Hello,

We make battery toys and want a new one for children from three years up: a walking robot kitten with a toy fish. It should step along on four legs, dance back and forth, meow, sing and light its eyes, and answer when its forehead is stroked. The fish hangs at its mouth. A child can pull it off and give it back, and the kitten must notice. The tail can be turned by hand and stays as it is set. It need not steer. We plan 100,000 a year, white with blue and black trim.

With its fish and the tail upright it must fit a box 240 mm long, 115 mm wide and 165 mm high inside, and weigh no more than 370 g with cells. It runs at 4.5 V on three LR03 cells, 10.5 x 44.5 mm, which we pack with all our toys. On a hard floor it should cover at least 50 mm a second.

Children will hold its legs while it walks. It must take that and walk on afterwards. Whatever a child can grip must stand a pull of 90 N, and a paw must stand a sideways push of 10 N. EN 71-1 and IEC 62115 apply. The cells need a tool to reach, the screw must not get lost, and a cell put in backwards must do no harm.

We mould our own plastics. Our presses take moulds with two side actions at most. Assembly is by hand at benches with electric screwdrivers. Nobody there measures or adjusts anything, so pieces that could go in the wrong way round should refuse to.

Please send us a design that we can cut tools for.

Regards,
Product manager, toys

## Design

**1. What the legs and the motor must do**

I plan on 325 g, or 3.2 N. The head and fish hang in front of the paws, so motor and cells go low and behind the shoulders. The worst walking load is at mid stride.
- Suppose a hind paw pushes with half the weight, 1.6 N. The leg turns about a guide 72 mm above the floor and 17 mm above the hip, so the crank pin carries 1.6 x 72/17 = 6.8 N. At 3 mm throw that is 20 mN m.
- Front paws sliding under the full weight at a friction of 0.3 drag with 1.0 N. Through a 64 mm leg and a 12.5 mm arm that adds 1.0 x 64/12.5 x 3 = 15 mN m.

The crank needs about 35 mN m.

**2. One motor and one crankshaft for four legs**

A motor for each side would let the kitten steer, which nobody asks for. Without sensors the two sides would also drift out of step. One motor keeps the gait by geometry.

Both hind legs ride on cranks 180 degrees apart. A slot in each leg's carrier slides on a fixed post 14 mm above the crankshaft, so the paw follows a flat oval about 29 mm long and lifts 6 mm. A second crankshaft could lift the front paws too, but needs gears across the 59 mm to the shoulders. A link on each side does with one moulding. It rocks the front leg asin(3/12.5) = 14 degrees each way, against the hind leg of its side, so diagonal legs move together.

The front paws slide along the floor. Their soles are bare ABS, curved at 64 mm about the shoulder, so they don't lift the body. The heel is rounded, so a paw at the front of its swing can hang about 1.5 mm clear. Only the hind paws have soft TPE pads.

**3. Four gear stages**

A size 130 brushed motor gives about 0.7 mN m at 7,400 rpm here. Three stages of 10:32 make 33:1 and only some 17 mN m at the crank. Four stages (10:30, 10:30, 10:32, 10:32) make 92:1. At an estimated 65% efficiency that is 0.7 x 92 x 0.65 = 42 mN m at 80 rpm.

The gears are acetal, module 0.5. Those between motor and crankshaft turn on 2 mm steel pins, in a closed ABS case that keeps the grease in.

**4. A clutch for the child who holds the legs**

The controller can cut a stalled motor, but not help when a leg is forced by hand. A sudden 90 N pull on a hind paw, which the geared motor's inertia resists, makes up to 90 x 72/17 x 3 = 1,140 N mm at the crank, or 143 N on the output teeth. At 3.2 mm width that is about 300 MPa, and acetal teeth break.

So the third gear is split. Six ridges with 45 degree flanks are pressed together by a coil spring, 5.4 N as they ride over. They slip at 5.4 x 4.2 x tan(45 + 11) = 34 N mm, which is 108 N mm at the crank. The output teeth then see 13.5 N and about 28 MPa. On the crankshaft itself the clutch would need 3.2 times the spring.

**5. A trunk split down the middle**

An upper and a lower shell could close round the tail's flange, but the neck would need its own retainer. A left and a right half part through both axes and trap neck, tail and speaker as they close. The leg seats face the mould's opening direction, so no slides are needed.

Across each side stand gear case (10 mm from the middle), crank (11.3 to 15.3), carrier (15.5 to 18.2), link (18.4 to 20.6) and the trunk's rib (20.8).

Collar, saddle and chest insets are separate mouldings, which gives clean colour edges on the trunk.

**6. Sideways pushes**

10 N at a hind paw makes 550 N mm at the hip. The 5 mm crank pin alone would see 46 MPa, too near acetal's limit. A ring on the thigh meets the saddle after 0.3 mm and takes the load there. The front legs' 9 mm stubs are steadied by 9.3 mm holes in the trunk.

**7. A fish held by one magnet**

A snap-in clip would wear. An 8 x 3 mm magnet in the fish pulls on a steel disc in the chin, with an estimated 3.5 N against a fish of 0.11 N. Steel in the chin has no polarity to get wrong, as a second magnet would. A reed switch beside it reports the fish. A loose magnet is the worst hazard here, so the fish's halves cage it, with a lapped and cemented seam and two screws.

**8. Head and tail**

Fingers on the front carriers push two prongs of the neck in turn, so the head sways without a motor. Ribs stop it at 11 degrees. The neck's oblong bore, 11.4 x 7 mm, passes the harness's plug. With its two screws on the middle, the neck would also fit the jaw back to front. They stand 1.5 mm toward the face, so the holes of a turned neck lie 3 mm apart and no screw goes in.

The tail turns on a 14 mm peg. An O-ring, squeezed by about a fifth, is to hold it at any angle. A detent would offer only steps.

**9. Supply and wiring**

- The cells lie side by side in the belly. A rib 0.6 mm proud of each plus plate lets only a cell's pip touch, so a reversed cell makes no contact.
- The door's M2 screw is held in the door by a clip.
- The controller stops the motor after 0.3 s over 0.4 A, which covers tired cells that can't slip the clutch.
- The leads of cells, motor, speaker and head have plugs that don't fit each other's sockets. Forks keep leads off the links.
- The speaker, 28 mm, sits behind slots in the chest. Plain round pieces would leave the slots to be set upright by eye. So a rib on the grille enters a notch in the bezel, and a rib on the bezel enters one at the trunk's parting. A copper plate under the forehead senses the hand.
- The main board, above the gearbox, carries the controller and the sounds. A second board behind the visor has the eyes' LEDs.

**Making**

- Shells, trim and gear case: injection moulded ABS, walls mostly 1.5 to 2 mm, with draft. The crown takes one slide, the belly two side pins.
- Gears, cranks, carriers, links and neck: moulded acetal, for sliding without upkeep. The clutch pinion takes two slides, for its clip's groove.
- Visor and eye lens: moulded polycarbonate.
- Crankshaft: cold headed steel, with flats that set the cranks' angle.
- Contacts, keeper and touch plate: stamped. Springs: coiled. Sole pads: moulded TPE. Boards: FR4, placed and reflowed.
- Bought: motor, speaker, switch, reed switch, magnet, gear pins, clips, door screw and insert, O-ring, cells and 32 tapping screws.

**Assembly and service**

1. Build motor, clutch and shaft. Load them into the gear case with the right crank and the other gears, and screw the cover on.
2. Add the left crank, both hind carriers, the left front carrier and the left link.
3. Close the head, tail and fish. Fit contacts and switch to the belly.
4. Cement the trim to the trunk halves.
5. Lay the left half open side up. Put in belly, gearbox, board, speaker, tail and head, then the right front carrier and link. Plug in the leads and drive four screws through the right half.
6. Screw on the legs and snap their rings and caps over the screws for good.
7. Fit cells and door. Hang the fish on.

The owner opens only the battery door.

**Check against the brief**

- Box: met. About 214 mm long, 100 wide over the front paws, 147 high at the crown, against 240, 115 and 165.
- Mass: met by estimate, 325 g against 370.
- 4.5 V from three LR03: met. 3 x 1.5 V in series; the tray's 49.8 mm takes a 44.5 mm cell, two 0.5 mm plates and the spring at 4.3 mm.
- Pace: to be tested. I expect 46 mm a turn, so 46 x 80/60 = 61 mm/s. The front paws carry well over half the weight, so the hind pads' grip is the doubt. If they slip, weight has to move to the rear.
- Play: to be tested. The main board can reverse the motor for the dance, but the controller's program for dance, voice, eyes, forehead and fish isn't in the model yet. Nor is it shown that the reed switch tells when the fish is gone, or that the O-ring outgrips the tail's weight. The front paws slide rather than step, and you have yet to say whether that will do.
- Held legs: missed for a front leg held near the end of its swing. The link buckles at about 41 N with pinned ends. It carries 108/3 = 36 N with the crank square to it, but over 41 N once the angle between them is under 60 degrees, so it bows before the clutch slips. Each leg needs a joint between its shells and its carrier that slips, then springs back by itself to its one home position; in front it must hold the 1.0 x 64 = 64 N mm of walking and let go well below 41 x 12.5 = 510 N mm. The hind ones have to be worked out, and all take room at hips and shoulders. The clutch is to be tested: it slips at 108 mN m and the motor would stall near 130 on fresh cells, a narrow gap.
- 90 N pull: missed for a leg pulled fore or aft at the end of its stroke. Crank and link then lie in line, so the clutch can't slip, and a front paw puts about 90 x 64/12.5 = 460 N on a link that buckles at 41 N. A hind paw puts about 90 x (55 + 14)/14 = 440 N on its crank pin, some 110 MPa, which acetal doesn't bear. Here too the leg's joint must let go first, which a pull test has to show. Other pulls are to be tested. At the tail's tip, 78 mm off the peg's axis, it makes 7.0 N m. About two thirds is left at the O-ring groove, 12 mm outside and 8 inside: 4.7 N m / 136 mm³ = 35 MPa, close to what ABS bears, and the groove's notch comes on top. So the peg must grow, or its 8 mm core shrink. A hind leg is held in by the link's eye, which reaches at most 2.4 mm past the edge of the trunk's opening. Whether that bears 90 N has to be worked out; if not, the eye must grow.
- 10 N sideways on a paw: to be tested.
- EN 71-1 and IEC 62115: to be tested. Tool access, captive screw and reversed cells are provided for.
- Two side actions: met. Belly and clutch pinion take two each, the crown one.
- No adjusting: missed for the reed switch and the touch plate, which are glued on flat seats by eye. Both need stops round them. Ribs set the speaker's slots upright.
- Wrong way round: missed in part. Cranks, plugs, neck, grille and bezel refuse. But the legs' sockets are square, so a left leg also screws on at the right, toes to the rear, and a front leg behind. The legs' new joints must each take only their own leg. The eyes' board also screws on upside down. It needs a third post, whose place depends on where the board's parts leave room. The clutch wheel also goes on with its flat face to the ridges. Friction alone then passes 5.4 x 4.2 x tan(11) x 3.2 = 14 mN m to the crank, which needs 35. With grooves in both faces, half a pitch apart, it could go on either way.

**Legs that can't give way yet**

The model that follows has neither the legs' new joints, nor the post for the eyes' board, nor the clutch wheel's second set of grooves. The joints hold up its release, since a pull can break the drive. The post and the grooves are small matters, but the moulds of eye mask, eye lens and clutch wheel must wait for them too. Those of tail, trunk, link, jaw and crown wait for the peg and its seat, the link's eye and the stops for reed switch and touch plate.

design.py (build123d, millimetres) builds the pieces and their assembly, and ends with product, the parts list, where each made piece names the folder of its shop programs. Its other words: bodies: what moves as one, the first standing still; joins: how the copies of a body hold; joints: a tree, each at 0 in the pose drawn; holds_by: the pair that keeps a setting, or hand, or load; stops: copies that meet at the end of a range; loops: pins that close a linkage; couples: gears, screws, belts and cables; followers: pushed along until they touch; springs: their two ends; cables: drawn only; order: each copy with the way it comes from, and how far; show: about six seconds of the product at work; along: threaded on before the wire is fixed; pushed: stays until it is moved on; in_place: wound, tied or threaded where it sits; yearly: how many are made in a year; spec: the ratings, loads, sizes and flows of such a product; turn: leaves its place by turning; drives: what moves each axis. Part 1 of 3:

FILE: design.py
"""Walking robot kitten with a magnetic fish. It faces -x; one motor drives the hind cranks, links rock the front legs and sway the head."""
import math
from bisect import bisect
from functools import cache
from itertools import accumulate

from build123d import *


DRAFT = 1  # degrees, on walls and ribs
LEAN = math.tan(math.radians(1.5))  # sculpted shells lean in from their parting
WALL = 2  # head and trunk
BOND = 0.06  # room for cement or adhesive
LEAD = 0.5  # chamfer on pegs, pins and the mouths of their holes
CORNER = 0.75  # radius where walls of the gear case and the battery tray meet
GATE_ROOM = 0.5  # for the vestige of a gate on an edge that lies in a seat

# ---- screws: (shank, pilot, clearance, head)
BIG_SCREW = (2.6, 2.05, 2.9, 4.9)
SMALL_SCREW = (2.2, 1.75, 2.5, 4.2)
WASHER_SCREW = (2, 1.6, 2.3, 6)
CAPTIVE_SCREW, CAPTIVE_LONG, CAPTIVE_THREAD = (2, 3, 2.3, 3.8), 8, 3  # M2, countersunk, necked between head and thread; its pilot takes a brass insert
DOOR_CLIP, CLUTCH_CLIP = (1.5, 4, 0.4), (4, 9, 0.7)  # DIN 6799: groove, outside, thickness

# ---- axes, seen from the left: (x, z)
SHOULDER = (0, 64)
CRANK = (59, 58)
THROW = 3
KEY, STUB = 6, 9  # on the legs' carriers
GUIDE = (CRANK[0], CRANK[1] + 14)  # the post that the hind carriers slide on
HIND_PLATE = (7.6, 6.2, 4)  # the hind carrier's radius round the hip, beside its closed slot and over the slot's end
FRONT_HUB = 7.7  # the front carrier's radius round the shoulder
ARM, ARM_ANGLE = 12.5, 70  # the front carrier's arm for the link
FINGER = 9.5  # the front carrier's finger for the neck
NECK_TILT = 35
HEAD_CENTRE = (-33.8, 100.3)
TAIL_ROOT, TAIL_TILT, TAIL_SWING = (85.7, 63.8), 6, 146
CHASSIS_TILT = 5  # gearbox and belly rise to the rear
CHEST_CENTRE, CHEST_TILT = (-31.5, 40.3), 22

# ---- trunk: rows of (rim x, rim z, flank x, flank z, fullness)
TRUNK = [(-13, 101, -4, 70, 2.6), (-29, 93, -7, 68, 2.4), (-37, 77, -8, 65, 2.2), (-34.5, 59, -6, 61, 2.1), (-29.5, 43, -3, 57, 2.1), (-22.5, 27.5, -1, 53, 2.4),
         (-7, 20, 5, 51, 2.7), (12, 20, 16, 51, 2.7), (30, 22, 29, 52, 2.7), (48, 24.5, 42, 54, 2.6), (65, 29.5, 53, 55, 2.6), (79, 40, 60, 56, 2.5),
         (86, 55, 63, 58, 2.4), (83, 70, 61, 61, 2.4), (71, 81.5, 55, 63, 2.6), (55, 88.5, 46, 64, 2.9), (38, 90.5, 34, 65, 2.8), (21, 89.5, 19, 66, 2.5), (4, 94, 5, 68, 2.6)]
TRUNK_HALF = 29.5
FACET = 24.5  # the flats that the legs swing on
SHOULDER_SEAT = [(*SHOULDER, 15), (1, 26, 16.5)]
HIP_SEAT = 25.5
SEAT_DRAFT, SEAT_ROUND = 6, 0.7  # of the seats' walls, and the radius at their roots
HEAD_BASE, DECK = -31, -31.3  # along the neck, from the head's centre
LIP, LIP_HIGH, REBATE = (1.08, 1.95), 1.4, 0.95  # depths under the skin at the seams of trunk and head
TRUNK_SCREWS = [(16.5, 85.2), (71, 72.5), (60.8, 40.5), (-4.5, 45)]  # the last two pass through the belly's lugs
HIP_OPENING, HIP_RIB = STUB + 2 * THROW + 1, 1.4  # a rib round it holds link and hind leg in
LUG = 2.4  # thickness of those lugs
BOARD_CENTRE, BOARD = (32, 75), (38, 30, 1.2)
BOARD_RIBS, BOARD_NOTCH = (27, 47), (1.8, 1.5)  # the rear ribs stand in notches of the board
BOARD_GUIDES = {True: [(7, 0.4), (6, 0.6)], False: [(1.5, 0.4), (5, 1.3)]}  # depth and flare of the ribs' slots: the left ones hold the board upright, the right rear one finds it
FORK_ROOM = (5.5, 1.1)  # radius of the relief over the hind carrier's slot, and the wall that it leaves

# ---- armour: runs of (x, z)
PLATE, PANEL = 1.3, 2
COLLAR = [[(21, 104), (-48, 104)], [(-48, 104), (-48, 26)], [(-48, 26), (-35, 34.5), (-27, 41), (-22, 48), (-18.5, 55), (-16.2, 64), (-13, 73.3), (-6, 78.8), (3, 80), (10, 78.3), (14.5, 75.5)],
          [(14.5, 75.5), (17, 79), (19, 86), (20.6, 92), (21, 104)]]
COLLAR_PEGS = [(-22, 57, 21), (12, 82, 20)]  # x, z and where the peg ends
SADDLE = [[(21.6, 104), (21.7, 92), (24.4, 85), (28.6, 74.5), (30.6, 62), (31.2, 50), (36.5, 40), (42.5, 30.5)], [(42.5, 30.5), (52, 35.5), (66, 38.5), (95, 44)], [(95, 44), (95, 104)], [(95, 104), (21.6, 104)]]
SADDLE_PANEL = [[(33, 106), (32, 93), (28, 87.5)], [(28, 87.5), (35, 83), (39.5, 77), (41, 68)], [(41, 68), (97, 68)], [(97, 68), (97, 106)], [(97, 106), (33, 106)]]
SADDLE_YOKE, YOKE_PROUD = [(20, -1), (33, -1), (33, 2.8), (20, 11.4)], 0.3  # a wedge on the spine, before the panel: x and across
SADDLE_PEGS = [(33, 77, 24), (43, 44.5, 22.6)]
BIB = [(0, -18.6), (9, -16.5), (16.5, -11), (22.5, -7.5), (25.6, -1.5), (24.8, 7), (20, 13), (0, 14)]  # seen along the medallion's axis
MEDALLION, GRILLE, DRUM = 31.6, 26, 10  # bezel, its opening, its length
BEZEL_STEP, GRILLE_RIM = 1, 1.6  # widths of the ledge round the bezel and of the grille's raised rim
GRILLE_SLOTS = [(-7.6, 11), (-3.8, 17), (0, 19), (3.8, 17), (7.6, 11)]  # across, length
SPEAKER_SEAT = 8.9  # behind the bezel's front
BEZEL_RIB, GRILLE_RIB = (2.5, 17, -4.7), (1, 14.9, -6)  # on top, to keep the slots upright: half width, reach from the axis, front end

# ---- head, about its centre; z along the neck
HEAD_FRONT, HEAD_BACK, HEAD_HALF, CROWN_HIGH, JAW_DEEP = 40, 47.5, 43, 46.5, 41.5
MUZZLE, MUZZLE_WIDE, MUZZLE_UP, MUZZLE_DOWN = 8, 34, 22, 16  # how far it stands out, and over what angle and heights
FACE_TILT = 25  # the face looks so far above the seam
EAR = [(33, 3, 2, 2), (39.6, 12.5, 2, 2), (42.6, 23, 1.8, 1.9), (44.6, 34, 1.5, 1.9), (45.4, 44.5, 1.25, 2.2), (42.6, 51.8, 1.18, 3.4), (36.3, 50.6, 1.25, 3.2), (29, 45.8, 1.45, 3.1),
       (20.5, 40, 1.8, 3), (11, 32, 1.9, 2), (8, 17, 1.8, 2), (18, 3, 1.8, 2)]  # its rim: across, up, fullness behind it, width
EAR_ROOT, EAR_DEEP, EAR_LIP = (21, 19), 26.5, 2.2  # where its ridge runs to, and how far behind its rim
EAR_LAND = [(-3, 15.7), (4, 15.7), (11, 16.3), (16.5, 17.3), (22, 19.4)]  # back, up: the foot of its outer wall ends in a land, not a feather edge
EAR_TONGUE = (26, 31, 20, 19, 1.8)  # from, to, its end, its front, thickness; the ear butts on a heel of the crown behind it
VISOR = [(0, -0.6), (10.6, -2.2), (18, -5.6), (26.4, -8.3), (33.7, -5.2), (36.5, 3), (33.3, 13.8), (28, 20.2), (20.5, 21.7), (9.5, 19.9), (0, 19.1)]
RIM = [(0, -2.6), (10.3, -5.4), (17.4, -10.6), (26, -13), (34.8, -8.6), (38.7, 2), (35.2, 14.8), (29, 22.2), (20.5, 23.6), (9.5, 21.6), (0, 20.7)]
RECESS, LEDGE = 1, 1.3  # the rim's seat in the crown
FUNNEL, SEAT_FUNNEL, WINDOW_FUNNEL = 21, 26.5, 31  # the heights that cut edges lean toward, for draft
EYE_CENTRE, EYE_FAN, EYE_SQUASH = (23.2, 5.4), (5.4, 9.4), 0.74
EYE_BARS, EYE_BAR_WIDE = (137, 108, 79, 50, 21, -8), 14.5
EYE_BOARD, EYE_BOARD_AT, EYE_POSTS = (54, 18, 1.2), (6, 18), 12  # size; up and forward; posts across
NOSE = [(0, -6), (3.4, -3.6), (6.2, 0.6), (7, 3.8), (4, 5.3), (0, 5.6)]
NOSE_AT, NOSE_HIGH = (-11.8, 44.2), 3.6
NOSTRIL = (1.7, 0.2, 3, 1.1, 0.5)  # across, up, length, width, depth
TOUCH_MARK = (-12.8, 8, 13.8)  # centre, half length, half width
BROW_LINES = (-2.2, 9.2, 9.5)  # x, y, length
EAR_NICK = (17, 16.5, 4)
GROOVE = (0.7, 0.3)  # width, depth
TOUCH_TILT, TOUCH_SEAT, TOUCH_PLATE = 17, 42.2, (16, 0.3)
HEAD_SCREWS, HEAD_JOINT = [(2, 22), (2, -22), (21, 13), (21, -13)], 16
CHIN_AT, CHIN_TILT = (-66.4, 68.4), 62  # the fish's back edge is bevelled to clear the chin here
MOUTH_AT, MOUTH_TILT, KEEPER = (-61.2, 67.9), 70, (10, 1)  # the sunk seat that the fish's mouthpiece lies in, and the steel disc in its floor
REED, REED_AT = (2.4, 11, 2.4), (-38.4, 6, -5.5)  # beside the magnet's axis, where its field runs along the reeds
NECK, NECK_BORE, NECK_SCREWS = 16, (11.4, 7), [(-1.5, -5.8), (-1.5, 5.8)]  # the oblong bore passes the harness's plug (JST ZHR-5, 9 x 3.4); the screws stand toward the face, so that the neck fits only one way
HEAD_WIRE, HEAD_GRIP = 0.8, -13  # the harness's wires, and where a fork on the jaw's floor grips them
PRONG, PRONG_AT, NECK_FLANGE, NECK_SWING = 3.6, 13, 2.5, 11

# ---- legs: rows of (height under the pivot, front, back, inward, outward, fullness)
LEG_WALL, PAD_PROUD = 1.7, 1.2
FRONT_LEG = [(-65, -18, 4, 10, 12, 3), (-59.5, -22, 7, 13.5, 15.5, 3), (-54, -21.5, 6.5, 13, 15, 2.8), (-44, -18, 3.5, 10, 12, 2.5), (-30, -13, 3, 7.3, 9, 2.3),
             (-20, -12, 6.5, 7.6, 9.8, (2.6, 2.2)), (-10, -13.2, 12.3, 8.7, 10.7, (3, 2.3)), (14.4, -14.4, 14.4, 9, 11, (3.2, 2.3))]
HIND_LEG = [(-55, 2, 18, 8, 10, 2.5), (-50.5, -2.6, 22.2, 11.6, 13.6, 2.5), (-44.5, -4, 23, 12.5, 14.5, 2.4), (-37, -0.5, 21.5, 11, 12, 2.2), (-30.5, 3, 21, 8.5, 9, 2.2),
            (-26, -3.5, 21, 8.2, 9.5, 2.2), (-21, -11.5, 21, 8.2, 10.2, 2.3), (-13, -18, 21.5, 8.3, 11, 2.4), (21, -21.3, 21.5, 8.3, 11.5, 2.5)]
LEGS = {  # parting from the centre plane, groove, screw, pin, ring's floor, its radius, its edge, its turn
    "front": dict(rows=FRONT_LEG, y=34.5, groove=-29.5, screw=(-7.5, -51), pin=(-4.5, -25), floor=7.8, ring=11.5, edge=1.7, turn=-11),
    "hind": dict(rows=HIND_LEG, y=35, groove=-30.5, screw=(9.5, -44), pin=(10, -19), floor=8.4, ring=12.5, edge=2.2, turn=13)}
CAP, DASH, STROKE = 17.5, (11, 2.2), 21
HEEL, HEEL_AT = 4, 1  # the front soles are bare rockers about the shoulders, which slide forward easily; radius of the heel and where it starts
HIND_SOLE, PAD = (9.5, -53.5), (15, 10, 10)  # the hind paws push, on soft pads: tread, neck, width
PAD_LOOP, PAD_STRAP = 7.6, 2  # each pad has a loop round the paw screw's boss, so that a child can't pick it off: its bore and its wall
THIGH_RING, THIGH_PLAY = (13.6, 15), 0.3  # it bears on the saddle when a hind paw is pushed sideways, and so spares the crank
HOOK = [(7.75, 0), (7.65, -9.55), (6.95, -9.55), (6.95, -9.8), (7.75, -11.2), (8.65, -11.2), (8.9, 0)]  # of a ring: radius, height; its catch is square
HOOK_WIDE, HOOK_ROOM = 6, 0.25  # the barb passes its catch by so much when the ring is seated
HOOK_LEAN = math.tan(math.radians(3))  # of its flanks
CATCH = (7.55, HOOK[2][1] + HOOK_ROOM)  # its edge in the leg

# ---- tail: rows of (length along it, radius)
TAIL, TAIL_BEND = [(0, 8), (30, 7.8), (60, 7.3), (107.5, 6.6)], 45
TAIL_GROOVES, TAIL_PINS = (26.5, 44, 60.5), (16, 88)
TAIL_HOLES = (2.1, 2.35)  # for its 2 mm pins: the near one and the lap place the halves, the far one has room
TAIL_LIP, TAIL_LIP_HIGH, TAIL_REBATE = (1.12, 1.95), 0.9, 1.05  # depths under the skin at its seam
TAIL_PEG, TAIL_CORE, TAIL_SEAT, TAIL_FLANGE = 14, 8, 7.5, (16.8, 1.8)
TAIL_BORE, TAIL_BOSS = TAIL_PEG + 0.3, 18.2  # in the trunk
TAIL_RING, TAIL_RING_AT = (12, 1.5), -4  # an O-ring in a groove of the peg, squeezed by a fifth, keeps the tail as it is set

# ---- fish
FISH = [[(18.5, 10), (10, 14.6), (0, 16.2), (-11, 14.6), (-20.5, 8.6), (-24.5, 0), (-20.5, -8.6), (-11, -14.6), (0, -16.2), (10, -14.6), (18.5, -10)],
        [(18.5, -10), (25, -13.6), (31, -14.4), (35, -11), (35.4, -5), (33.6, 0)], [(33.6, 0), (35.4, 5), (35, 11), (31, 14.4), (25, 13.6), (18.5, 10)]]
FISH_HALF, FISH_EDGE = 5.8, 1.4
FISH_LIP = (1.03, 1.98)  # depths under the skin
FISH_AT, FISH_YAW = (-70.6, 5, 54.2), 12
FISH_SCREWS, FISH_JOINT = [(-17, 0), (25, 0)], -1.5  # from behind; where the halves' bosses meet
MAGNET, MAGNET_WALL = (8, 3), 0.95
MOUTHPIECE = (12, 5.4, 9.6, 2.3)  # on the fish's back, round the magnet: its width, and how far it reaches behind, under and over the seat's middle

# ---- gearbox, about the crankshaft
MODULE, SHIFT, BACKLASH = 0.5, 0.3, 0.05
PINION, FAST_WHEEL, SLOW_WHEEL = 10, 30, 32
CLUTCH_X = -MODULE * (PINION + SLOW_WHEEL) / 2
SECOND_X = 2 * CLUTCH_X
FIRST_X = SECOND_X - MODULE * (PINION + FAST_WHEEL) / 2
MOTOR_X = FIRST_X - MODULE * (PINION + FAST_WHEEL) / 2
CASE_IN, CASE_OUT, HOOD_IN = 8.5, 10, 15.9
CASE_SCREWS = [(-13.5, 11), (-54, 2.5), (8.5, -8)]
CASE_PEGS, CASE_PEG = [(-54, -6.5), (-11, -9.3)], (3, 4)
SPIGOT = 6  # depth of the cover's three spigots, which centre it before the pins enter
WIRE, WIRE_GRIPS = 1, [(-17.7, 8), (-26.4, 8)]  # forks on the right face keep the leads of cells and motor from the link
GEAR_PIN, GEAR_BORE, SHAFT, SHAFT_LONG = 2, 2.12, 3, 29
GEAR_PINS, PIN_ROOM = [(FIRST_X, 4.7, 14), (SECOND_X, -7.3, 26), (CLUTCH_X, -12, 24)], 0.7  # place, foot, length; blind holes shut them in, with room for ISO 2338's 0.5 on the length
PIN_FIT, PIN_SLOT = GEAR_PIN + 0.04, 0.4  # in the cover: the clutch's pin has a round hole, the two others slots that are so much longer toward it
OUTPUT_Z, FIRST_WHEEL_Z, SECOND_WHEEL_Z, MOTOR_PINION_Z = (-7.4, -4.2), (12.3, 14.8), (9, 11.5), (11.5, 15.5)
SHAFT_FLAT, SHAFT_SEAT, SHAFT_COLLAR, SHAFT_PRESS = 1, 3.4, (4.8, 0.8), 0.08  # the cranks' flats from the axis; the output wheel's knurled seat and its collar, which runs under the clutch wheel; how tight all three sit
COLLAR_Z = OUTPUT_Z[1] + 0.8
CRANK_HUB, CRANK_HUB_Z = 6, 8  # the cranks' hubs are the journals; each stops on the end of its flat
JOURNAL, PIVOT, PLAY = 5, 4, 0.2  # the legs' pins; the pins of link and guide
CRANK_Z, CARRIER_Z, LINK_Z = (11.3, 15.3), (15.5, 18.2), (18.4, 20.6)
CLUTCH_FACE, CLUTCH_WHEEL_WIDE, CLUTCH_SLEEVE, CLUTCH_DOGS = -1.9, 2.5, 5, 6
CLUTCH_SPRING = dict(wire=0.5, outer=6.6, active_coils=3, free_length=10.6, fitted_length=5.6)
SPRING_Z = CLUTCH_FACE + CLUTCH_WHEEL_WIDE
CLIP_Z = SPRING_Z + CLUTCH_SPRING["fitted_length"]
MOTOR, MOTOR_SHAFT = (20.1, 15.1, 25), 9  # size 130

# ---- loudspeaker, 28 mm: all
SPEAKER_D = 28  # outside diameter
SPEAKER_H = 5  # depth over all
SPEAKER_RIM = 2  # width of the gasket on the rim
SPEAKER_RIM_H = 0.6  # gasket thickness
SPEAKER_TRAY = 2.6  # basket depth, rim to floor
SPEAKER_FLOOR = 22  # diameter of the basket's floor
SPEAKER_CUP = 13.5  # magnet cup diameter
SPEAKER_VENT = 2.2  # vents in the floor

# ---- belly, in the gearbox's coordinates: all
BELLY_FLAT, BELLY_SEAM, BELLY_ENDS, BELLY_WALL = -28.5, -22, (-75.5, 3.6), 1.6
TRAY, TRAY_HALF, TRAY_ROOF = (-65, -15.2), 16.7, -15.7  # three IEC LR03 cells, 10.5 x 44.5
CELL_AT, CELL_PITCH, CELL_LONG = -21.3, 11, 44.3
CELL_LANES = [(1, -CELL_PITCH), (-1, 0), (1, CELL_PITCH)]  # the end of the tray with the spring, and the place across
DOOR, DOOR_HALF, DOOR_SCREW, DOOR_TONGUES = (-66.2, -11.8), 17.4, -69.8, 12.3
DOOR_GATE = (-39, DOOR_HALF)  # the belly has a notch beside it, which also takes a fingernail
TRAY_FOOT = (1.8, 1)  # a ledge over the door's rebate ties the tray to the floor: its reach past the door, its height
INSERT_AT = BELLY_FLAT + CAPTIVE_LONG - CAPTIVE_THREAD
SWITCH_AT, SWITCH_EARS, SWITCH_LEVER = (-7.3, -22.5), 7.5, 7
CONTACT, CONTACT_TAB = (10, (-4.8, 2.2), 0.5), 2.6  # width, edges about the cell's axis, thickness; the end contacts' tabs stand so far outward
CELL_GUARD = (1.9, 0.6)  # a rib over each plus plate, so far proud of it: only a cell's pip gets past
DIVIDER = 0.8  # a rib as proud, between the two plates at each end of the tray
POLE_MARK = (4.4, 1, 0.3)  # plus and minus in the tray's roof, for IEC 62115
TAB_BEND, LEAD_HOLE = (7.1, 0.5), ((-CONTACT_TAB, 10.6), 1.2)  # where a tab is bent over the tray, and how round
CELL_SPRING = dict(wire=0.4, outer=3.6, active_coils=5, free_length=7.2, fitted_length=4.5)


def polar(radius, degrees, about=(0, 0)):
    return about[0] + radius * math.cos(math.radians(degrees)), about[1] + radius * math.sin(math.radians(degrees))


def bearing(start, end):
    return math.degrees(math.atan2(end[1] - start[1], end[0] - start[0]))


def moved(place, *point):
    return tuple((place * Pos(*point)).position)


def heading(place, *way):
    return tuple(Vector(moved(place, *way)) - place.position)


# Frames. SIDE: x back, y up, z out to the left; pieces that are split down the middle are drawn in it.
SIDE = Location(Plane.XZ)
CHASSIS = Pos(*CRANK) * Rot(0, 0, CHASSIS_TILT)
GEARBOX = SIDE * CHASSIS
BELLY = GEARBOX * Rot(-90, 0, 0)  # x back, y right, z up
NECK_AXIS = Pos(*HEAD_CENTRE) * Rot(0, 0, NECK_TILT)
HEAD = SIDE * NECK_AXIS * Rot(-90, 0, 0)
FACE = Rot(0, FACE_TILT, 0) * Location(Plane((0, 0, 0), (0, -1, 0), (-1, 0, 0)))  # in the head: x left, y up, z forward
CHEST = Pos(*CHEST_CENTRE) * Rot(0, 0, CHEST_TILT) * Rot(0, -90, 0)  # in SIDE: x left, y up, z forward
TAIL_AXIS = Pos(*TAIL_ROOT) * Rot(0, 0, TAIL_TILT)
CHIN, MOUTH = (Pos(x, 0, z) * Rot(0, -90 - tilt, 0) for (x, z), tilt in ((CHIN_AT, CHIN_TILT), (MOUTH_AT, MOUTH_TILT)))  # z out of the jaw
FISH_PLACE = Pos(*FISH_AT) * Rot(0, 0, FISH_YAW - 90) * SIDE
EARS = Location(Plane.YZ.offset(1.5))  # in the head: x right, y up, z back
TOUCH = Rot(0, -TOUCH_TILT, 0) * Pos(0, 0, TOUCH_SEAT)

# The linkage at mid stride: the cranks stand square to the links, the left one down.
ARM_PIN = polar(ARM, ARM_ANGLE, SHOULDER)
FINGER_ANGLE = 90 + NECK_TILT
CRANK_ANGLE = {1: bearing(CRANK, ARM_PIN) + 90, -1: bearing(CRANK, ARM_PIN) - 90}  # 1 left, -1 right
HIP = {side: polar(THROW, angle, CRANK) for side, angle in CRANK_ANGLE.items()}
LINK = math.dist(HIP[1], ARM_PIN)
SHOULDER_POST, GUIDE_POST = (moved(CHASSIS.inverse(), *p)[:2] for p in (SHOULDER, GUIDE))
CATCH_POST = polar(FRONT_HUB + 2.4, -6, SHOULDER_POST)  # its screw's washer keeps the left front carrier on while the gearbox is laid in


# ---------------------------------------------------------------- sculpted bodies
def section(x, y0, y1, z0, z1, n, mid, slope, side):
    """The outline across X at x: y0 to y1 wide at height mid, z0 to z1 high. n: 2 an ellipse, 3 full; (above, below) if they differ. Both halves lean in from mid by slope."""
    y, half, edges = (y0 + y1) / 2, (y1 - y0) / 2, []
    for high, power in zip((z1 - mid, z0 - mid), n if isinstance(n, tuple) else (n, n)):
        lean = min(slope * abs(high), 0.6 * half)
        turns = [k * math.pi / 200 for k in range(201)]
        rise = [abs(math.sin(t)) ** (2 / power) if 0 < k < 200 else 0 for k, t in enumerate(turns)]
        fine = [Vector(x, y + (half - lean * r) * math.copysign(abs(math.cos(t)) ** (2 / power), math.cos(t)), mid + high * r) for t, r in zip(turns, rise)]
        run = [0, *accumulate((b - a).length for a, b in zip(fine, fine[1:]))]
        spots = [(bisect(run, s := run[-1] * k / 12) - 1, s) for k in range(1, 12)]
        points = [fine[0], *(fine[i] + (fine[i + 1] - fine[i]) * ((s - run[i]) / (run[i + 1] - run[i])) for i, s in spots), fine[-1]]
        ways = [Vector(0, -lean, way * high).normalized() * (run[-1] / 12) for way in (1, -1)]
        edges.append(Edge.make_spline(points, ways, parameters=list(range(13)), scale=False))
    return Wire([edges[side < 0], Edge.make_line((x, y0, mid), (x, y1, mid))] if side else edges)


def rounded(s, depth):
    """Rows that close the end s with a dome of that depth, as full as its section."""
    x, y0, y1, z0, z1, n, mid = s
    y, out = (y0 + y1) / 2, []
    for f in (0.12, 0.2, 0.3, 0.4, 0.5, 0.6, 0.7, 0.8, 0.87, 0.93, 0.97, 0.99, 1):
        along = math.sqrt(1 - f * f)
        above, below = ((1 - along ** p) ** (1 / p) for p in (n if isinstance(n, tuple) else (n, n)))
        out.append((x + depth * (1 - along), y + (y0 - y) * f, y + (y1 - y) * f, mid + (z0 - mid) * below, mid + (z1 - mid) * above, n, mid))
    return out


def even(rows, count=26):
    """Rows at even steps, on curves that pass through the given ones and never overshoot them."""
    flat = [(*r[:5], *(r[5] if isinstance(r[5], tuple) else (r[5], r[5])), r[6]) for r in rows]
    steps = [math.hypot(b[0] - a[0], max(abs(v - u) for u, v in zip(a[1:5], b[1:5]))) for a, b in zip(flat, flat[1:])]
    rates = [[(v - u) / h for u, v in zip(a, b)] for a, b, h in zip(flat, flat[1:], steps)]
    slopes = [rates[0], *([2 * p * q / (p + q) if p * q > 0 else 0 for p, q in zip(a, b)] for a, b in zip(rates, rates[1:])), rates[-1]]
    out = []
    for i in range(count):
        s, k = i * sum(steps) / (count - 1), 0
        while k < len(steps) - 1 and s > steps[k]:
            s, k = s - steps[k], k + 1
        t, h = s / steps[k], steps[k]
        r = [(1 + 2 * t) * (1 - t) ** 2 * a + t * (1 - t) ** 2 * h * p + t * t * (3 - 2 * t) * b + t * t * (t - 1) * h * q for a, b, p, q in zip(flat[k], flat[k + 1], slopes[k], slopes[k + 1])]
        out.append((*r[:5], (r[5], r[6]), r[7]))
    return out


def curled(length, radius):
    """The place at that length along an arc that starts along X and bends toward Y."""
    return Pos(0, radius) * Rot(0, 0, math.degrees(length / radius)) * Pos(0, -radius)


def body(rows, dome, wall=0.0, side=0, at=Location(), bend=0, count=24):
    """A smooth solid along X through rows (x, y0, y1, z0, z1, n, mid), square at its start and domed at its end.
    With wall: the room inside. side 1 or -1: only what lies above or below mid; a room reaches 1 past it. bend: the radius that X curls at, toward Y."""
    if wall:
        near = [(rows[max(k - 1, 0)], rows[min(k + 1, len(rows) - 1)]) for k in range(len(rows))]
        rows = [(r[0], *(r[i] + wall * math.hypot(1, (b[i] - a[i]) / (b[0] - a[0]) * (r is not rows[-1])) * (1 if i % 2 else -1) for i in range(1, 5)), *r[5:]) for r, (a, b) in zip(rows, near)]
    rows = even([*rows[:-1], *rounded((rows[-1][0] - wall, *rows[-1][1:]), wall - dome)[::-1]], count)
    rows = [(*r[:6], r[6] - side * bool(wall)) for r in rows]
    near = [(rows[max(k - 1, 0)], rows[min(k + 1, len(rows) - 1)]) for k in range(len(rows))]
    steep = [min(math.hypot(1, max(abs(b[1] - a[1]), abs(b[2] - a[2])) / (b[0] - a[0])), 4) for a, b in near]
    return Solid.make_loft([(curled(r[0], bend) if bend else at * Pos(r[0], 0)) * section(0, *r[1:], LEAN * s, side) for r, s in zip(rows, steep)])


def ring(points):
    return Wire([Edge.make_spline(points, periodic=True, parameters=list(range(len(points) + 1)))])


def skin(rings, grow=0.0):
    """A smooth solid through rings of points, counter-clockwise from the rim on z = 0 to the small flat at its top, grown square to its surface."""
    up, grown = math.copysign(1, rings[-1][0].Z), []
    for k, points in enumerate(rings):
        below, above = rings[max(k - 1, 0)], rings[min(k + 1, len(rings) - 1)]
        normals = [(points[(j + 1) % len(points)] - points[j - 1]).cross(above[j] - below[j]).normalized() * up for j in range(len(points))]
        grown.append([p + n * grow for p, n in zip(points, normals)])
    grown[0] = [Vector(p.X, p.Y, 0) for p in grown[0]]
    grown[-1] = [Vector(p.X, p.Y, rings[-1][0].Z + up * grow) for p in grown[-1]]
    return Solid.make_loft([ring(points) for points in grown])


def quarter(n, count):
    """Width and height, as fractions, at even steps up a quarter of a superellipse that leans in from its foot."""
    fine = [(math.cos(t) ** (2 / n), math.sin(t) ** (2 / n)) for t in (k * math.pi / 800 for k in range(400))] + [(0, 1)]
    run = [0, *accumulate(math.dist(a, b) for a, b in zip(fine, fine[1:]))]
    picks = [fine[min(bisect(run, run[-1] * k / (count - 1)), len(fine)) - 1] for k in range(count - 1)] + [(0, 1)]
    return [(f * (1 - 1.5 * LEAN * h), h) for f, h in picks]


def pillow(outline, high):
    """Rings from rows (rim x, rim y, flat x, flat y, n): the rim rounds over to a flat at that height."""
    ways = [quarter(row[4], 10) for row in outline]
    return [[Vector(u + (x - u) * way[k][0], v + (y - v) * way[k][0], high * way[k][1]) for (x, y, u, v, _), way in zip(outline, ways)] for k in range(10)]


def both_sides(half):
    """A closed outline from its right half, which runs from the bottom to the top of the centre line."""
    return [*half, *((-x, y) for x, y in half[-2:0:-1])]


def polygon(*points):
    return [[a, b] for a, b in zip(points, points[1:] + points[:1])]


def outline(runs, z=0.0, grow=0.0):
    """A counter-clockwise wire through runs of points, which meet in corners; one run alone closes smoothly."""
    normal = lambda a, b: Vector(b[1] - a[1], a[0] - b[0]).normalized()
    if len(runs) == 1:
        run = runs[0]
        points = [Vector(*p, z) + normal(run[k - 1], run[(k + 1) % len(run)]) * grow for k, p in enumerate(run)]
        return Wire([Edge.make_spline(points, periodic=True)])
    corners = [(normal(*runs[k - 1][-2:]), normal(*run[:2])) for k, run in enumerate(runs)]
    corners = [Vector(*run[0], z) + (a + b) * (grow / max(1 + a.dot(b), 0.3)) for run, (a, b) in zip(runs, corners)]
    edges = []
    for k, run in enumerate(runs):
        points = [corners[k], *(Vector(*run[j], z) + normal(run[j - 1], run[j + 1]) * grow for j in range(1, len(run) - 1)), corners[(k + 1) % len(runs)]]
        edges.append(Edge.make_spline(points) if len(points) > 2 else Edge.make_line(*points))
    return Wire(edges)


def prism(runs, z0, z1, grow=0.0, draft=0.0):
    """The outline, grown, from z0 to z1; it narrows on its way by the draft."""
    if not draft:
        return Solid.extrude(Face(outline(runs, z0, grow)), (0, 0, z1 - z0))
    return Solid.make_loft([outline(runs, z0, grow), outline(runs, z1, grow - abs(z1 - z0) * math.tan(math.radians(draft)))], ruled=True)


def block(x0, x1, y0, y1, z0, z1, draft=0.0):
    return prism(polygon((x0, y0), (x1, y0), (x1, y1), (x0, y1)), z0, z1, draft=draft)


def post(at, d, z0, z1, draft=0.0):
    """A round post or hole of diameter d at z0, which narrows toward z1 by the draft."""
    plane, long = Plane((at[0], at[1], z0), (1, 0, 0), (0, 0, z1 - z0)), abs(z1 - z0)
    return Solid.make_cone(d / 2, d / 2 - long * math.tan(math.radians(draft)), long, plane) if draft else Solid.make_cylinder(d / 2, long, plane)


def pilot(at, screw, z0, z1):
    """The cored hole that a tapping screw enters at z0."""
    return post(at, screw[1] + 0.07, z0, z1, 0.55)


def web(circles, z0, z1, grow=0.0, draft=DRAFT):
    """A plate wrapped round circles (x, y, radius), listed counter-clockwise; it narrows from z0 toward z1."""
    def wrap(z, more):
        ways = [bearing(a, b) - math.degrees(math.acos((a[2] - b[2]) / math.dist(a[:2], b[:2]))) for a, b in zip(circles, circles[1:] + circles[:1])]
        spot = lambda c, angle: (*polar(c[2] + more, angle, c), z)
        edges = []
        for k, c in enumerate(circles):
            edges.append(Edge.make_three_point_arc(spot(c, ways[k - 1]), spot(c, ways[k - 1] + (ways[k] - ways[k - 1]) % 360 / 2), spot(c, ways[k])))
            edges.append(Edge.make_line(spot(c, ways[k]), spot(circles[(k + 1) % len(circles)], ways[k])))
        return Wire(edges)
    return Solid.make_loft([wrap(z0, grow), wrap(z1, grow - abs(z1 - z0) * math.tan(math.radians(draft)))], ruled=True)


def turned(*points, axis=Axis.Z):
    """A solid of revolution through (radius, height) about Z, or through (length, radius) about X."""
    return Solid.revolve(Face(Wire.make_polygon([(a, 0, b) if axis == Axis.Z else (a, b, 0) for a, b in points])), 360, axis)


def peg(at, d, z0, z1, draft=0.0, lead=LEAD):
    """A post whose tip at z1 is chamfered."""
    tip = d / 2 - abs(z1 - z0) * math.tan(math.radians(draft))
    return Pos(*at[:2]) * turned((0, z0), (d / 2, z0), (tip, z1 - math.copysign(lead, z1 - z0)), (tip - lead, z1), (0, z1))


def bore(at, d, z0, z1, draft=0.0, lead=LEAD):
    """A hole whose mouth at z0 is chamfered."""
    end = d / 2 - abs(z1 - z0) * math.tan(math.radians(draft))
    return Pos(*at[:2]) * turned((0, z0), (d / 2 + lead, z0), (d / 2, z0 + math.copysign(lead, z1 - z0)), (end, z1), (0, z1))


def eased(solid, z, radius=CORNER):
    """The solid with its edges at that height rounded."""
    return solid.fillet(radius, solid.edges().filter_by_position(Axis.Z, z - 0.01, z + 0.01)).solid()


def rooted(solid, z):
    """What stands on z, on a plate under it, with a round root."""
    box = solid.bounding_box()
    stand = solid + block(box.min.X - 2, box.max.X + 2, box.min.Y - 2, box.max.Y + 2, z - 1, z)
    root = stand.faces().filter_by_position(Axis.Z, z - 0.01, z + 0.01)[0].inner_wires()[0]
    return stand.fillet(CORNER, root.edges())


def wire_grip(gap, z0, z1):
    """Two jaws on z0 that pinch wires running along x."""
    return [block(-2, 2, *sorted((side * gap / 2, side * (gap / 2 + 1.3))), z0, z1, 0.55) for side in (1, -1)]


def flipped(shape, plane=Plane.XY):
    return shape.mirror(plane)


# ---------------------------------------------------------------- trunk and armour, in SIDE
@cache
def trunk_skin(grow=0.0):
    return skin(pillow(TRUNK, TRUNK_HALF), grow)


def above_deck(grow=0.0):
    return NECK_AXIS * block(-70, 70, DECK + grow, 40, -1, 40, draft=-0.7)


def under_deck(grow):
    """In the room inside, the deck meets the wall in a round corner."""
    half = trunk_skin(grow) - above_deck(grow)
    if grow > -WALL:
        return half
    deck = half.faces().sort_by_distance(moved(NECK_AXIS, 0, DECK + grow, 10))[0]
    return half.fillet(WALL / 2, [edge for edge in deck.edges() if edge.center().Z > 0.1])


def leg_recess(seat, grow):
    """A seat's root is round on the outside of trunk and saddle."""
    return seat if grow < 0 else eased(seat, FACET + 0.9 * grow, SEAT_ROUND)


def hip_seat(grow=0.0):
    return leg_recess(post(CRANK, 2 * (HIP_SEAT - grow), FACET + 0.9 * grow, 36, -SEAT_DRAFT), grow)


def shoulder_seat(grow=0.0):
    return leg_recess(web(SHOULDER_SEAT, FACET + 0.9 * grow, 36, -grow, -SEAT_DRAFT), grow)


@cache
def trunk_body(grow=0.0):
    """The left half's outside, with the neck's deck and the seats of the legs; grown inward it is the room inside."""
    return under_deck(grow) - hip_seat(grow) - shoulder_seat(grow)


def belly_opening(play=0.35):
    return CHASSIS * block(BELLY_ENDS[0] - play, BELLY_ENDS[1] + play, -50, BELLY_SEAM + play, -1, 40, 0.55)


def neck_bore(play=0.15):
    return NECK_AXIS * Rot(-90, 0, 0) * post((0, 0), NECK + 2 * play, DECK - 4, DECK + 2)


def tail_bore(d=TAIL_BORE):
    return TAIL_AXIS * Rot(0, 90, 0) * post((0, 0), d, -TAIL_SEAT - 1, 4)


def tail_flare():
    """It eases the seat's edges at the parting, so that they don't pinch the O-ring."""
    return TAIL_AXIS * block(-TAIL_SEAT - 2, 4, -TAIL_BORE / 2 - LEAD, TAIL_BORE / 2 + LEAD, 0, 2.8, 22)


def tail_boss():
    """It carries the seat out to the tail's shoulder."""
    return TAIL_AXIS * (turned((-6, 0), (-6, TAIL_BOSS / 2), (-0.6, TAIL_BOSS / 2), (-0.4, 0), axis=Axis.X) & block(-10, 5, -15, 15, 0, 15))


def tail_recess(grow=0.0):
    """It cores the seat out from outside, under the saddle."""
    return TAIL_AXIS * block(1.8 - TAIL_SEAT - grow, 6, -7.4 - grow, 7.4 + grow, 0, 31, -DRAFT) - tail_bore(TAIL_BOSS - 0.1 - 2 * grow) - TAIL_AXIS * block(3, 8, -12, 12, -1, 32)


def chest_bore(play=0.12):
    return CHEST * turned((0, 8), (MEDALLION / 2 + play, 8), (MEDALLION / 2 + play, -DRUM), (12.2 + play, -DRUM), (12.2 + play, -DRUM - 3), (0, -DRUM - 3))


def bezel_notch():
    """Half of the notch for the bezel's rib, at the parting and under the collar."""
    half, high, _ = BEZEL_RIB
    return CHEST * block(-1, half + 0.1, MEDALLION / 2 - 1, high + 0.15, -DRUM, 0)


def trunk_rim(outer, inner, z0, z1):
    """A band along the parting of back and rump, between those depths under the skin."""
    edge = lambda depth: Face(trunk_skin(-depth).faces().sort_by(Axis.Z)[0].outer_wire())
    band = Pos(0, 0, z0) * Solid.extrude((edge(outer) - edge(inner)).face(), (0, 0, z1 - z0))
    return band & prism(polygon((24, 100), (24, 76), (66, 76), (66, 37), (95, 37), (95, 50), (70, 50), (70, 77), (95, 77), (95, 100)), -5, 5, 0.1 * (z0 >= 0))


def screw_well(at, start, end, grow=0.0):
    return post(at, BIG_SCREW[3] + 0.7 + 2 * grow, start, end, -0.6)


def nape_notch():
    """It blunts the edge where the nape's well leaves the skin."""
    x, y = TRUNK_SCREWS[0]
    return block(x - 1.8, x + 1.8, y + 1, y + 8, 9.4, 30, -DRAFT)


def neck_stop():
    """A rib under the deck, which the neck's arm meets just beyond its stroke."""
    arm = Rot(-90, 0, 0) * Rot(0, 0, -NECK_SWING) * neck_arm(-PRONG_AT, DECK, DECK - 8)
    return NECK_AXIS * (block(-3.7, -1.4, DECK - WALL - 2.9, DECK - 1, 12, 31, -0.5) - arm)


def board_edges():
    return zip(BOARD_RIBS, (BOARD[1] / 2, BOARD[1] / 2 - BOARD_NOTCH[1]))


def trunk_fittings(left):
    """What stands inside a half: screw bosses or wells, gearbox posts, board ribs, the speaker's bulkhead, the tail's seat, the hip's rib, the neck's stop."""
    starts = [0, 0, LUG / 2, LUG / 2]
    bosses = [post(p, 5, z, 31, -0.5) if left else screw_well(p, z, 31, 1.2) for p, z in zip(TRUNK_SCREWS, starts)]
    if left:  # the nape's boss is tied to the back
        x, y = TRUNK_SCREWS[0]
        bosses[0] = web([(x, y, 2.5), (x, y + 6, 2.5)], 0, 31, draft=-0.5)
    posts = [CHASSIS * post(p, 5.6, CASE_OUT, 31, -0.5) for p in CASE_PEGS]
    ribs = [block(x - 0.55, x + 0.55, BOARD_CENTRE[1] - 1.1 - flare, 95, edge - deep, 31, -0.5) for (x, edge), (deep, flare) in zip(board_edges(), BOARD_GUIDES[left])]
    bulkhead = Pos(*CHEST_CENTRE) * Rot(0, 0, CHEST_TILT) * block(DRUM + 0.2, DRUM + 1.4, -13.6, 30, 0, 31, -0.5)
    seat = TAIL_AXIS * block(-TAIL_SEAT, 5, -TAIL_BOSS / 2 - 0.5, TAIL_BOSS / 2 + 3, 0, 31, -0.5)
    return [*bosses, *posts, *ribs, bulkhead, seat, post(CRANK, HIP_OPENING + 2 * HIP_RIB, LINK_Z[1] + 0.2, 31, -DRAFT), neck_stop()]


def board_slots(left):
    y0, y1 = BOARD_CENTRE[1] - 0.08, BOARD_CENTRE[1] + BOARD[2] + 0.08
    for (x, edge), (deep, flare) in zip(board_edges(), BOARD_GUIDES[left]):
        mouth, throat = edge - deep - 0.1, edge - deep + 1.5 * flare
        corners = polygon((y0 - flare, mouth), (y1 + flare, mouth), (y1, throat), (y1, edge + 0.2), (y0, edge + 0.2), (y0, throat))
        yield Location(Plane.YZ) * prism(corners, x - 2, x + 2)


def fork_room():
    radius, wall = FORK_ROOM
    return trunk_skin(-wall) & post((GUIDE[0] + 0.3, GUIDE[1] + 2 * THROW - 0.4), 2 * radius, 8, CARRIER_Z[1] + 0.9, DRAFT)


def trunk_half(left):
    starts = [0, 0, LUG / 2, LUG / 2]
    with BuildPart() as half:
        add([trunk_body(), tail_boss()])
        add(trunk_body(-WALL).cut(*trunk_fittings(left)), mode=Mode.SUBTRACT)
        add([belly_opening(), neck_bore(), tail_bore(), tail_flare(), tail_recess(), chest_bore(), bezel_notch(), fork_room()], mode=Mode.SUBTRACT)
        add([bore(SHOULDER, STUB + 0.3, FACET - WALL, 30, lead=0.7), post(CRANK, HIP_OPENING + 0.1, 20, 30, 0.6)], mode=Mode.SUBTRACT)  # the carriers' stubs pass here
        add([post(p, 2.6, p[2] - 3, 35) for p in COLLAR_PEGS + SADDLE_PEGS], mode=Mode.SUBTRACT)
        add([CHASSIS * bore(p, CASE_PEG[0] + 0.2, CASE_OUT, FACET - 2.3, 0.5) for p in CASE_PEGS], mode=Mode.SUBTRACT)
        add(list(board_slots(left)), mode=Mode.SUBTRACT)
        if left:
            add([pilot(p, BIG_SCREW, z, deep) for p, z, deep in zip(TRUNK_SCREWS, starts, (10.5, 19.5, 21, 22.5))], mode=Mode.SUBTRACT)
            add(trunk_rim(*LIP, -LIP_HIGH, 0))
        else:
            add([screw_well(p, z + WALL, 35) for p, z in zip(TRUNK_SCREWS, starts)], mode=Mode.SUBTRACT)
            add([post(p, BIG_SCREW[2], -1, 5) for p in TRUNK_SCREWS], mode=Mode.SUBTRACT)
            add(nape_notch(), mode=Mode.SUBTRACT)
            add(trunk_rim(REBATE, 2.4, 0, LIP_HIGH + 0.2), mode=Mode.SUBTRACT)
    return half.part


def make_trunk_left():
    return trunk_half(True)


def make_trunk_right():
    return flipped(trunk_half(False))


def armour_pegs(pegs):
    return [post(p, 2.4, p[2], 35, -0.55) for p in pegs]


@cache
def make_collar_left():
    with BuildPart() as collar:
        add(trunk_skin(PLATE))
        add(prism(COLLAR, -1, 40), mode=Mode.INTERSECT)
        add(trunk_skin(BOND).cut(*armour_pegs(COLLAR_PEGS)), mode=Mode.SUBTRACT)
        add([above_deck(), chest_bore(0.2)], mode=Mode.SUBTRACT)
    return collar.part


def nape_way():
    """The way through the collar to the nape's screw."""
    x, y = TRUNK_SCREWS[0]
    return web([(x, y, 3.1), (x + 8, y, 3.1), (x + 8, y + 8, 3.1), (x, y + 8, 3.1)], 8.5, 40, draft=-3)


def make_collar_right():
    with BuildPart() as collar:
        add(make_collar_left())
        add(nape_way(), mode=Mode.SUBTRACT)
    return flipped(collar.part)


@cache
def make_saddle_left():
    with BuildPart() as saddle:
        add(trunk_skin(PLATE))
        add(trunk_skin(PANEL) & prism(SADDLE_PANEL, -1, 40, 0.2, 0.6))
        add(trunk_skin(PLATE + YOKE_PROUD) & Location(Plane.XZ) * prism(polygon(*SADDLE_YOKE), -80, -100))
        add(prism(SADDLE, -1, 40, 0.1, 0.6), mode=Mode.INTERSECT)
        add(hip_seat(PLATE), mode=Mode.SUBTRACT)
        add((trunk_skin(BOND) - hip_seat(BOND)).cut(*armour_pegs(SADDLE_PEGS)), mode=Mode.SUBTRACT)
        add([post(CRANK, HIP_OPENING + 1, 20, 30), tail_bore(TAIL_BOSS + 0.4)], mode=Mode.SUBTRACT)
    return saddle.part


def make_saddle_right():
    rump, (x, y) = TRUNK_SCREWS[1:3]
    with BuildPart() as saddle:
        add(make_saddle_left())
        add([post(rump, 6.4, 10, 40), web([(x, y, 3.2), (x, y - 10, 3.2)], 10, 40, draft=0)], mode=Mode.SUBTRACT)  # the ways to two screws behind the thigh
    return flipped(saddle.part)


def chest_skin(grow):
    """Both halves of the trunk's skin, as the medallion sees them."""
    return CHEST.inverse() * (trunk_skin(grow) + flipped(trunk_skin(grow)))


@cache
def make_chest_inset_left():
    with BuildPart() as bib:
        add(prism([both_sides(BIB)], -24, 5))
        add(chest_skin(PLATE - 0.2), mode=Mode.INTERSECT)
        add(chest_skin(BOND), mode=Mode.SUBTRACT)
        add([CHEST.inverse() * prism(COLLAR, -40, 40, 0.15), post((0, 0), MEDALLION + 0.4, -30, 10), block(-40, 0.05, -40, 40, -30, 10)], mode=Mode.SUBTRACT)
    return bib.part


def make_chest_inset_right():
    return flipped(make_chest_inset_left(), Plane.YZ)


def make_speaker_bezel():
    out, step, mouth, inside = MEDALLION / 2, MEDALLION / 2 - BEZEL_STEP, GRILLE / 2, 14.15
    with BuildPart() as bezel:
        add(turned((out - LEAD, -DRUM), (out, LEAD - DRUM), (out - 0.15, -0.6), (out - 0.4, -0.3), (step, -0.3), (step - 0.3, 0.4), (mouth + 0.6, 0.4), (mouth, -0.2), (mouth, -1.2),
                   (inside - 0.1, -1.2), (inside, 0.3 - DRUM), (inside + 0.3, -DRUM)))
        half, high, front = BEZEL_RIB
        add(block(-half, half, out - 1, high, -DRUM, front, 0.55))
        half, high, front = GRILLE_RIB
        add(block(-half - 0.1, half + 0.1, mouth, high + 0.2, -DRUM - 1, front + 0.2, 0.55), mode=Mode.SUBTRACT)  # the notch for the grille's rib
    return bezel.part


def make_speaker_grille():
    out, face = 14, GRILLE / 2 - 0.1
    with BuildPart() as grille:
        add(turned((0, 0.2), (6, 0.1), (face - GRILLE_RIM, -0.2), (face - GRILLE_RIM + 0.3, 0.5), (face - 0.4, 0.5), (face, 0), (face, -1.2),
                   (out - 0.1, -1.2), (out, -SPEAKER_SEAT), (12.3, -SPEAKER_SEAT), (12.15, -2), (11.5, -1.5), (0, -1.3)))
        half, high, front = GRILLE_RIB
        add(block(-half, half, face, high, -SPEAKER_SEAT, front, 0.55))
        with BuildSketch(Plane.XY.offset(-3)):
            for x, long in GRILLE_SLOTS:
                with Locations((x, 0)):
                    SlotOverall(long, 1.7, rotation=90)
        extrude(amount=4, mode=Mode.SUBTRACT)
        add(block(-6, 6, -out - 1, GATE_ROOM - out, -SPEAKER_SEAT, 0, -0.55), mode=Mode.SUBTRACT)  # a flat for the gate, inside the bezel and opposite the rib
    return grille.part


# ---------------------------------------------------------------- belly with its battery tray, in BELLY
def belly_body(grow=0.0):
    whole = trunk_skin(grow) + flipped(trunk_skin(grow))
    return (BELLY.inverse() * SIDE * whole) & block(-90, 20, -40, 40, BELLY_FLAT - grow * BELLY_WALL / WALL, 0)


def door_outline(z0, z1, grow=0.0):
    return [web([(DOOR[0] + 2, 2 - DOOR_HALF, 2), (DOOR[1] - 2, 2 - DOOR_HALF, 2), (DOOR[1] - 2, DOOR_HALF - 2, 2), (DOOR[0] + 2, DOOR_HALF - 2, 2)], z0, z1, grow, 0),
            web([(DOOR_SCREW, 0, 3.6), (DOOR[0] + 4, 0, 3.6)], z0, z1, grow, 0)]


def belly_lugs():
    return [moved(BELLY.inverse() * SIDE, *p) for p in TRUNK_SCREWS[2:]]


def tray_room(grow=0.0):
    return block(TRAY[0] - grow, TRAY[1] + grow, -TRAY_HALF - grow, TRAY_HALF + grow, TRAY_ROOF + grow, BELLY_FLAT + BELLY_WALL * (grow > 0) - (grow <= 0), -0.6 if grow <= 0 else -DRAFT)


def tray_foot():
    (wide, high), floor = TRAY_FOOT, BELLY_FLAT + BELLY_WALL
    return block(DOOR[0] - wide, TRAY[1], -DOOR_HALF - wide, DOOR_HALF + wide, floor, floor + high)


def door_notch():
    x, y = DOOR_GATE
    return web([(x + side * 3, y + 0.15 + GATE_ROOM - 1, 1) for side in (-1, 1)], BELLY_FLAT - 1, BELLY_FLAT + BELLY_WALL, draft=0)

def contact_places():
    """Each contact plate: whether it bridges two cells, its end of the tray (1 front, -1 rear), and its middle across."""
    return [(True, 1, CELL_PITCH / 2), (True, -1, -CELL_PITCH / 2), (False, 1, -CELL_PITCH), (False, -1, CELL_PITCH)]


def cell_guards():
    """Ribs on the tray's end walls, down from the roof: over each plus plate, and between the plates."""
    wide, proud = CELL_GUARD
    rib = lambda way, y, wide, z: block(*sorted((TRAY[way > 0] + way, TRAY[way > 0] - way * (CONTACT[2] + proud))), y - wide / 2, y + wide / 2, TRAY_ROOF + 0.5, z, 0.55)
    return [*(rib(way, y, wide, CELL_AT + CONTACT[1][1] + 0.15) for way, y in CELL_LANES), *(rib(way, way * CELL_PITCH / 2, DIVIDER + 0.1, CELL_AT + CONTACT[1][0]) for way in (1, -1))]


def pole_marks():
    long, wide, deep = POLE_MARK
    with BuildSketch(Plane.XY.offset(TRAY_ROOF - 0.1)) as marks:
        for way, y in CELL_LANES:
            minus, plus = TRAY[way < 0] + 9 * way, TRAY[way > 0] - 7 * way
            with Locations((minus, y), (plus, y)):
                Rectangle(wide, long)
            with Locations((plus, y)):
                Rectangle(long, wide)
    return extrude(marks.sketch, deep + 0.1)


def door_screw_room(grow=0.0):
    """Room for the clip to ride on the screw's neck, and over it the insert's hole."""
    floor, clip, insert = BELLY_FLAT + BELLY_WALL, DOOR_CLIP[1] / 2 + 0.4 + grow, CAPTIVE_SCREW[1] / 2 + grow
    end = BELLY_FLAT + CAPTIVE_LONG + 1 + grow
    return Pos(DOOR_SCREW, 0) * turned((0, floor), (clip + 0.06, floor), (clip, INSERT_AT + grow), (insert, INSERT_AT + grow), (insert - 0.04, end), (0, end))


def make_belly():
    floor, end = BELLY_FLAT + BELLY_WALL, {1: TRAY[0], -1: TRAY[1]}
    with BuildPart() as belly:
        add(belly_body())
        add(belly_body(-WALL), mode=Mode.SUBTRACT)
        add(block(*BELLY_ENDS, -40, 40, -40, BELLY_SEAM), mode=Mode.INTERSECT)
        add([eased(tray_room(1.5), TRAY_ROOF + 1.5, CORNER + 0.75) & belly_body(-1), tray_foot() & belly_body(-1)])
        add(web([(DOOR_SCREW, 0, 4.5), (TRAY[0], 0, 5)], floor, floor + 1.2, draft=0))
        add([post((DOOR_SCREW, 0), 7.4, floor, INSERT_AT + 1.2, DRAFT), post((DOOR_SCREW, 0), 6, floor, BELLY_FLAT + CAPTIVE_LONG + 2.2, 0.5)])
        add([post((SWITCH_AT[0], y), 4.4, floor - 0.5, SWITCH_AT[1], DRAFT) for y in (-SWITCH_EARS, SWITCH_EARS)])
        for x, _, z in belly_lugs():
            add(block(x - 3.1, x + 3.1, 0.07 - LUG / 2, LUG / 2 - 0.07, z + 3.2, floor - 0.5, -0.55))
            add(Pos(x, 0, z) * Rot(90, 0, 0) * post((0, 0), BIG_SCREW[2], -3, 3), mode=Mode.SUBTRACT)
        add([eased(tray_room(), TRAY_ROOF), *door_outline(-35, floor, 0.15)], mode=Mode.SUBTRACT)
        add(door_notch(), mode=Mode.SUBTRACT)
        add([block(TRAY[0] + 8, TRAY[1] - 8, y - 0.45, y + 0.45, TRAY_ROOF + 0.5, TRAY_ROOF - 2.8) for y in (-CELL_PITCH / 2, CELL_PITCH / 2)])  # ribs between the cells
        add(cell_guards())
        add(pole_marks(), mode=Mode.SUBTRACT)
        for bridge, way, y in contact_places():  # each plate's tab passes through the roof
            y -= way * CONTACT_TAB * (not bridge)
            add(block(*sorted((end[way], end[way] + way * (CONTACT[2] + 0.12))), y - 1.65, y + 1.65, TRAY_ROOF - 1, TRAY_ROOF + 2), mode=Mode.SUBTRACT)
        add([block(TRAY[1] - 1, DOOR[1], y - 2.3, y + 2.3, floor, floor + 2.4) for y in (-DOOR_TONGUES, DOOR_TONGUES)], mode=Mode.SUBTRACT)  # room for the door's tongues
        add(door_screw_room(), mode=Mode.SUBTRACT)
        add([pilot((SWITCH_AT[0], y), SMALL_SCREW, SWITCH_AT[1], BELLY_FLAT + 0.9) for y in (-SWITCH_EARS, SWITCH_EARS)], mode=Mode.SUBTRACT)
        add(block(SWITCH_AT[0] - 2, SWITCH_AT[0] + 2, -3.6, 3.6, -35, floor + 1), mode=Mode.SUBTRACT)  # the switch's lever
    return belly.part


def make_battery_door():
    floor = BELLY_FLAT + BELLY_WALL
    with BuildPart() as door:
        add(door_outline(BELLY_FLAT, floor))
        for y in (-DOOR_TONGUES, DOOR_TONGUES):  # tongues that hook over the belly's floor
            add(block(DOOR[1] - 1.2, DOOR[1], y - 2, y + 2, floor, floor + 1.4))
            add(block(DOOR[1], DOOR[1] + 1.3, y - 2, y + 2, floor + 0.2, floor + 1.4))
        add(bore((DOOR_SCREW, 0), CAPTIVE_SCREW[2], BELLY_FLAT, 0, lead=(CAPTIVE_SCREW[3] - CAPTIVE_SCREW[2]) / 2), mode=Mode.SUBTRACT)
    return door.part


def contact_outline(bridge):
    """Corners (x, y, radius) of a contact plate with its tab: short and central on a bridge, long for the lead on an end contact."""
    x, (low, y), tab, top = (CONTACT[0] + CELL_PITCH * bridge) / 2, CONTACT[1], -CONTACT_TAB * (not bridge), TAB_BEND[0] + (3 if bridge else 5)
    return [(-x, low, 1), (x, low, 1), (x, y, 0.5), (tab + 1.5, y, 0.3), (tab + 1.5, top, 0.5), (tab - 1.5, top, 0.5), (tab - 1.5, y, 0.3), (-x, y, 0.5)]


def flat_contact(bridge):
    corners = contact_outline(bridge)
    with BuildPart() as plate:
        with BuildSketch() as flat:
            Polygon(*(corner[:2] for corner in corners), align=None)
            for x, y, radius in corners:
                fillet(flat.vertices().sort_by_distance((x, y))[0], radius)
            if not bridge:
                with Locations(LEAD_HOLE[0]):
                    Circle(LEAD_HOLE[1] / 2, mode=Mode.SUBTRACT)
        extrude(amount=CONTACT[2])
    return plate.part


def contact(bridge):
    """The plate with its tab bent over the tray's end wall, which keeps it in."""
    (start, radius), thick, tab, flat = TAB_BEND, CONTACT[2], -CONTACT_TAB * (not bridge), flat_contact(bridge)
    axis, arc = Axis((0, start, -radius), (-1, 0, 0)), (radius + thick / 2) * math.pi / 2
    with BuildPart() as plate:
        add(flat & block(-20, 20, -10, start, -1, 1))
        revolve(plate.faces().sort_by(Axis.Y)[-1], axis, 90)
        add((Pos(0, -arc) * (flat & block(tab - 2, tab + 2, start + arc, 20, -1, 1))).rotate(axis, 90))
    return plate.part


def make_end_contact():
    return contact(False)


def make_bridge_contact():
    return contact(True)


def coil(wire, outer, fitted_length, **_):
    with BuildPart() as spring:
        add(post((0, 0), outer, 0, fitted_length))
        Hole(outer / 2 - wire)
    return spring.part


def make_cell_spring():
    return coil(**CELL_SPRING)


# ---------------------------------------------------------------- head, in HEAD
def head_rings(up):
    """The crown's (1) or the jaw's (-1) dome: an egg with a muzzle."""
    high, fade, rings = CROWN_HIGH if up > 0 else JAW_DEEP, MUZZLE_UP if up > 0 else MUZZLE_DOWN, []
    for k in range(13):
        rise, reach = polar(1, 87 * k / 12)[::-1]
        z, f = high * rise, reach * (1 - LEAN * rise)
        ways = [(*polar(1, a), MUZZLE * math.exp(-((a - 180) / MUZZLE_WIDE) ** 2 - (z / fade) ** 2)) for a in range(0, 360, 15)]
        rings.append([Vector(c * ((HEAD_BACK if c > 0 else HEAD_FRONT) * f + more), s * (HEAD_HALF * f + more), up * z) for c, s, more in ways])
    return rings


@cache
def head_skin(up, grow=0.0):
    return skin(head_rings(up), grow)


def face_skin(grow):
    """The crown's dome as the face sees it."""
    return FACE.inverse() * head_skin(1, grow)


def head_rim(outer, inner, deep):
    edge = lambda depth: Face(head_skin(1, -depth).faces().sort_by(Axis.Z)[0].outer_wire())
    return Solid.extrude((edge(outer) - edge(inner)).face(), (0, 0, -deep)) - block(-60, -40 - deep, -20, 20, -5, 5)


def ear_rim(share, z=0.0):
    """Points round the right ear's rim, inset by that share of its width."""
    inward = [(Vector(*EAR[k - 1][:2]) - Vector(*EAR[(k + 1) % len(EAR)][:2])).cross(Vector(0, 0, 1)).normalized() for k in range(len(EAR))]
    return [Vector(x, y, z) + way * share * wide for (x, y, _, wide), way in zip(EAR, inward)]
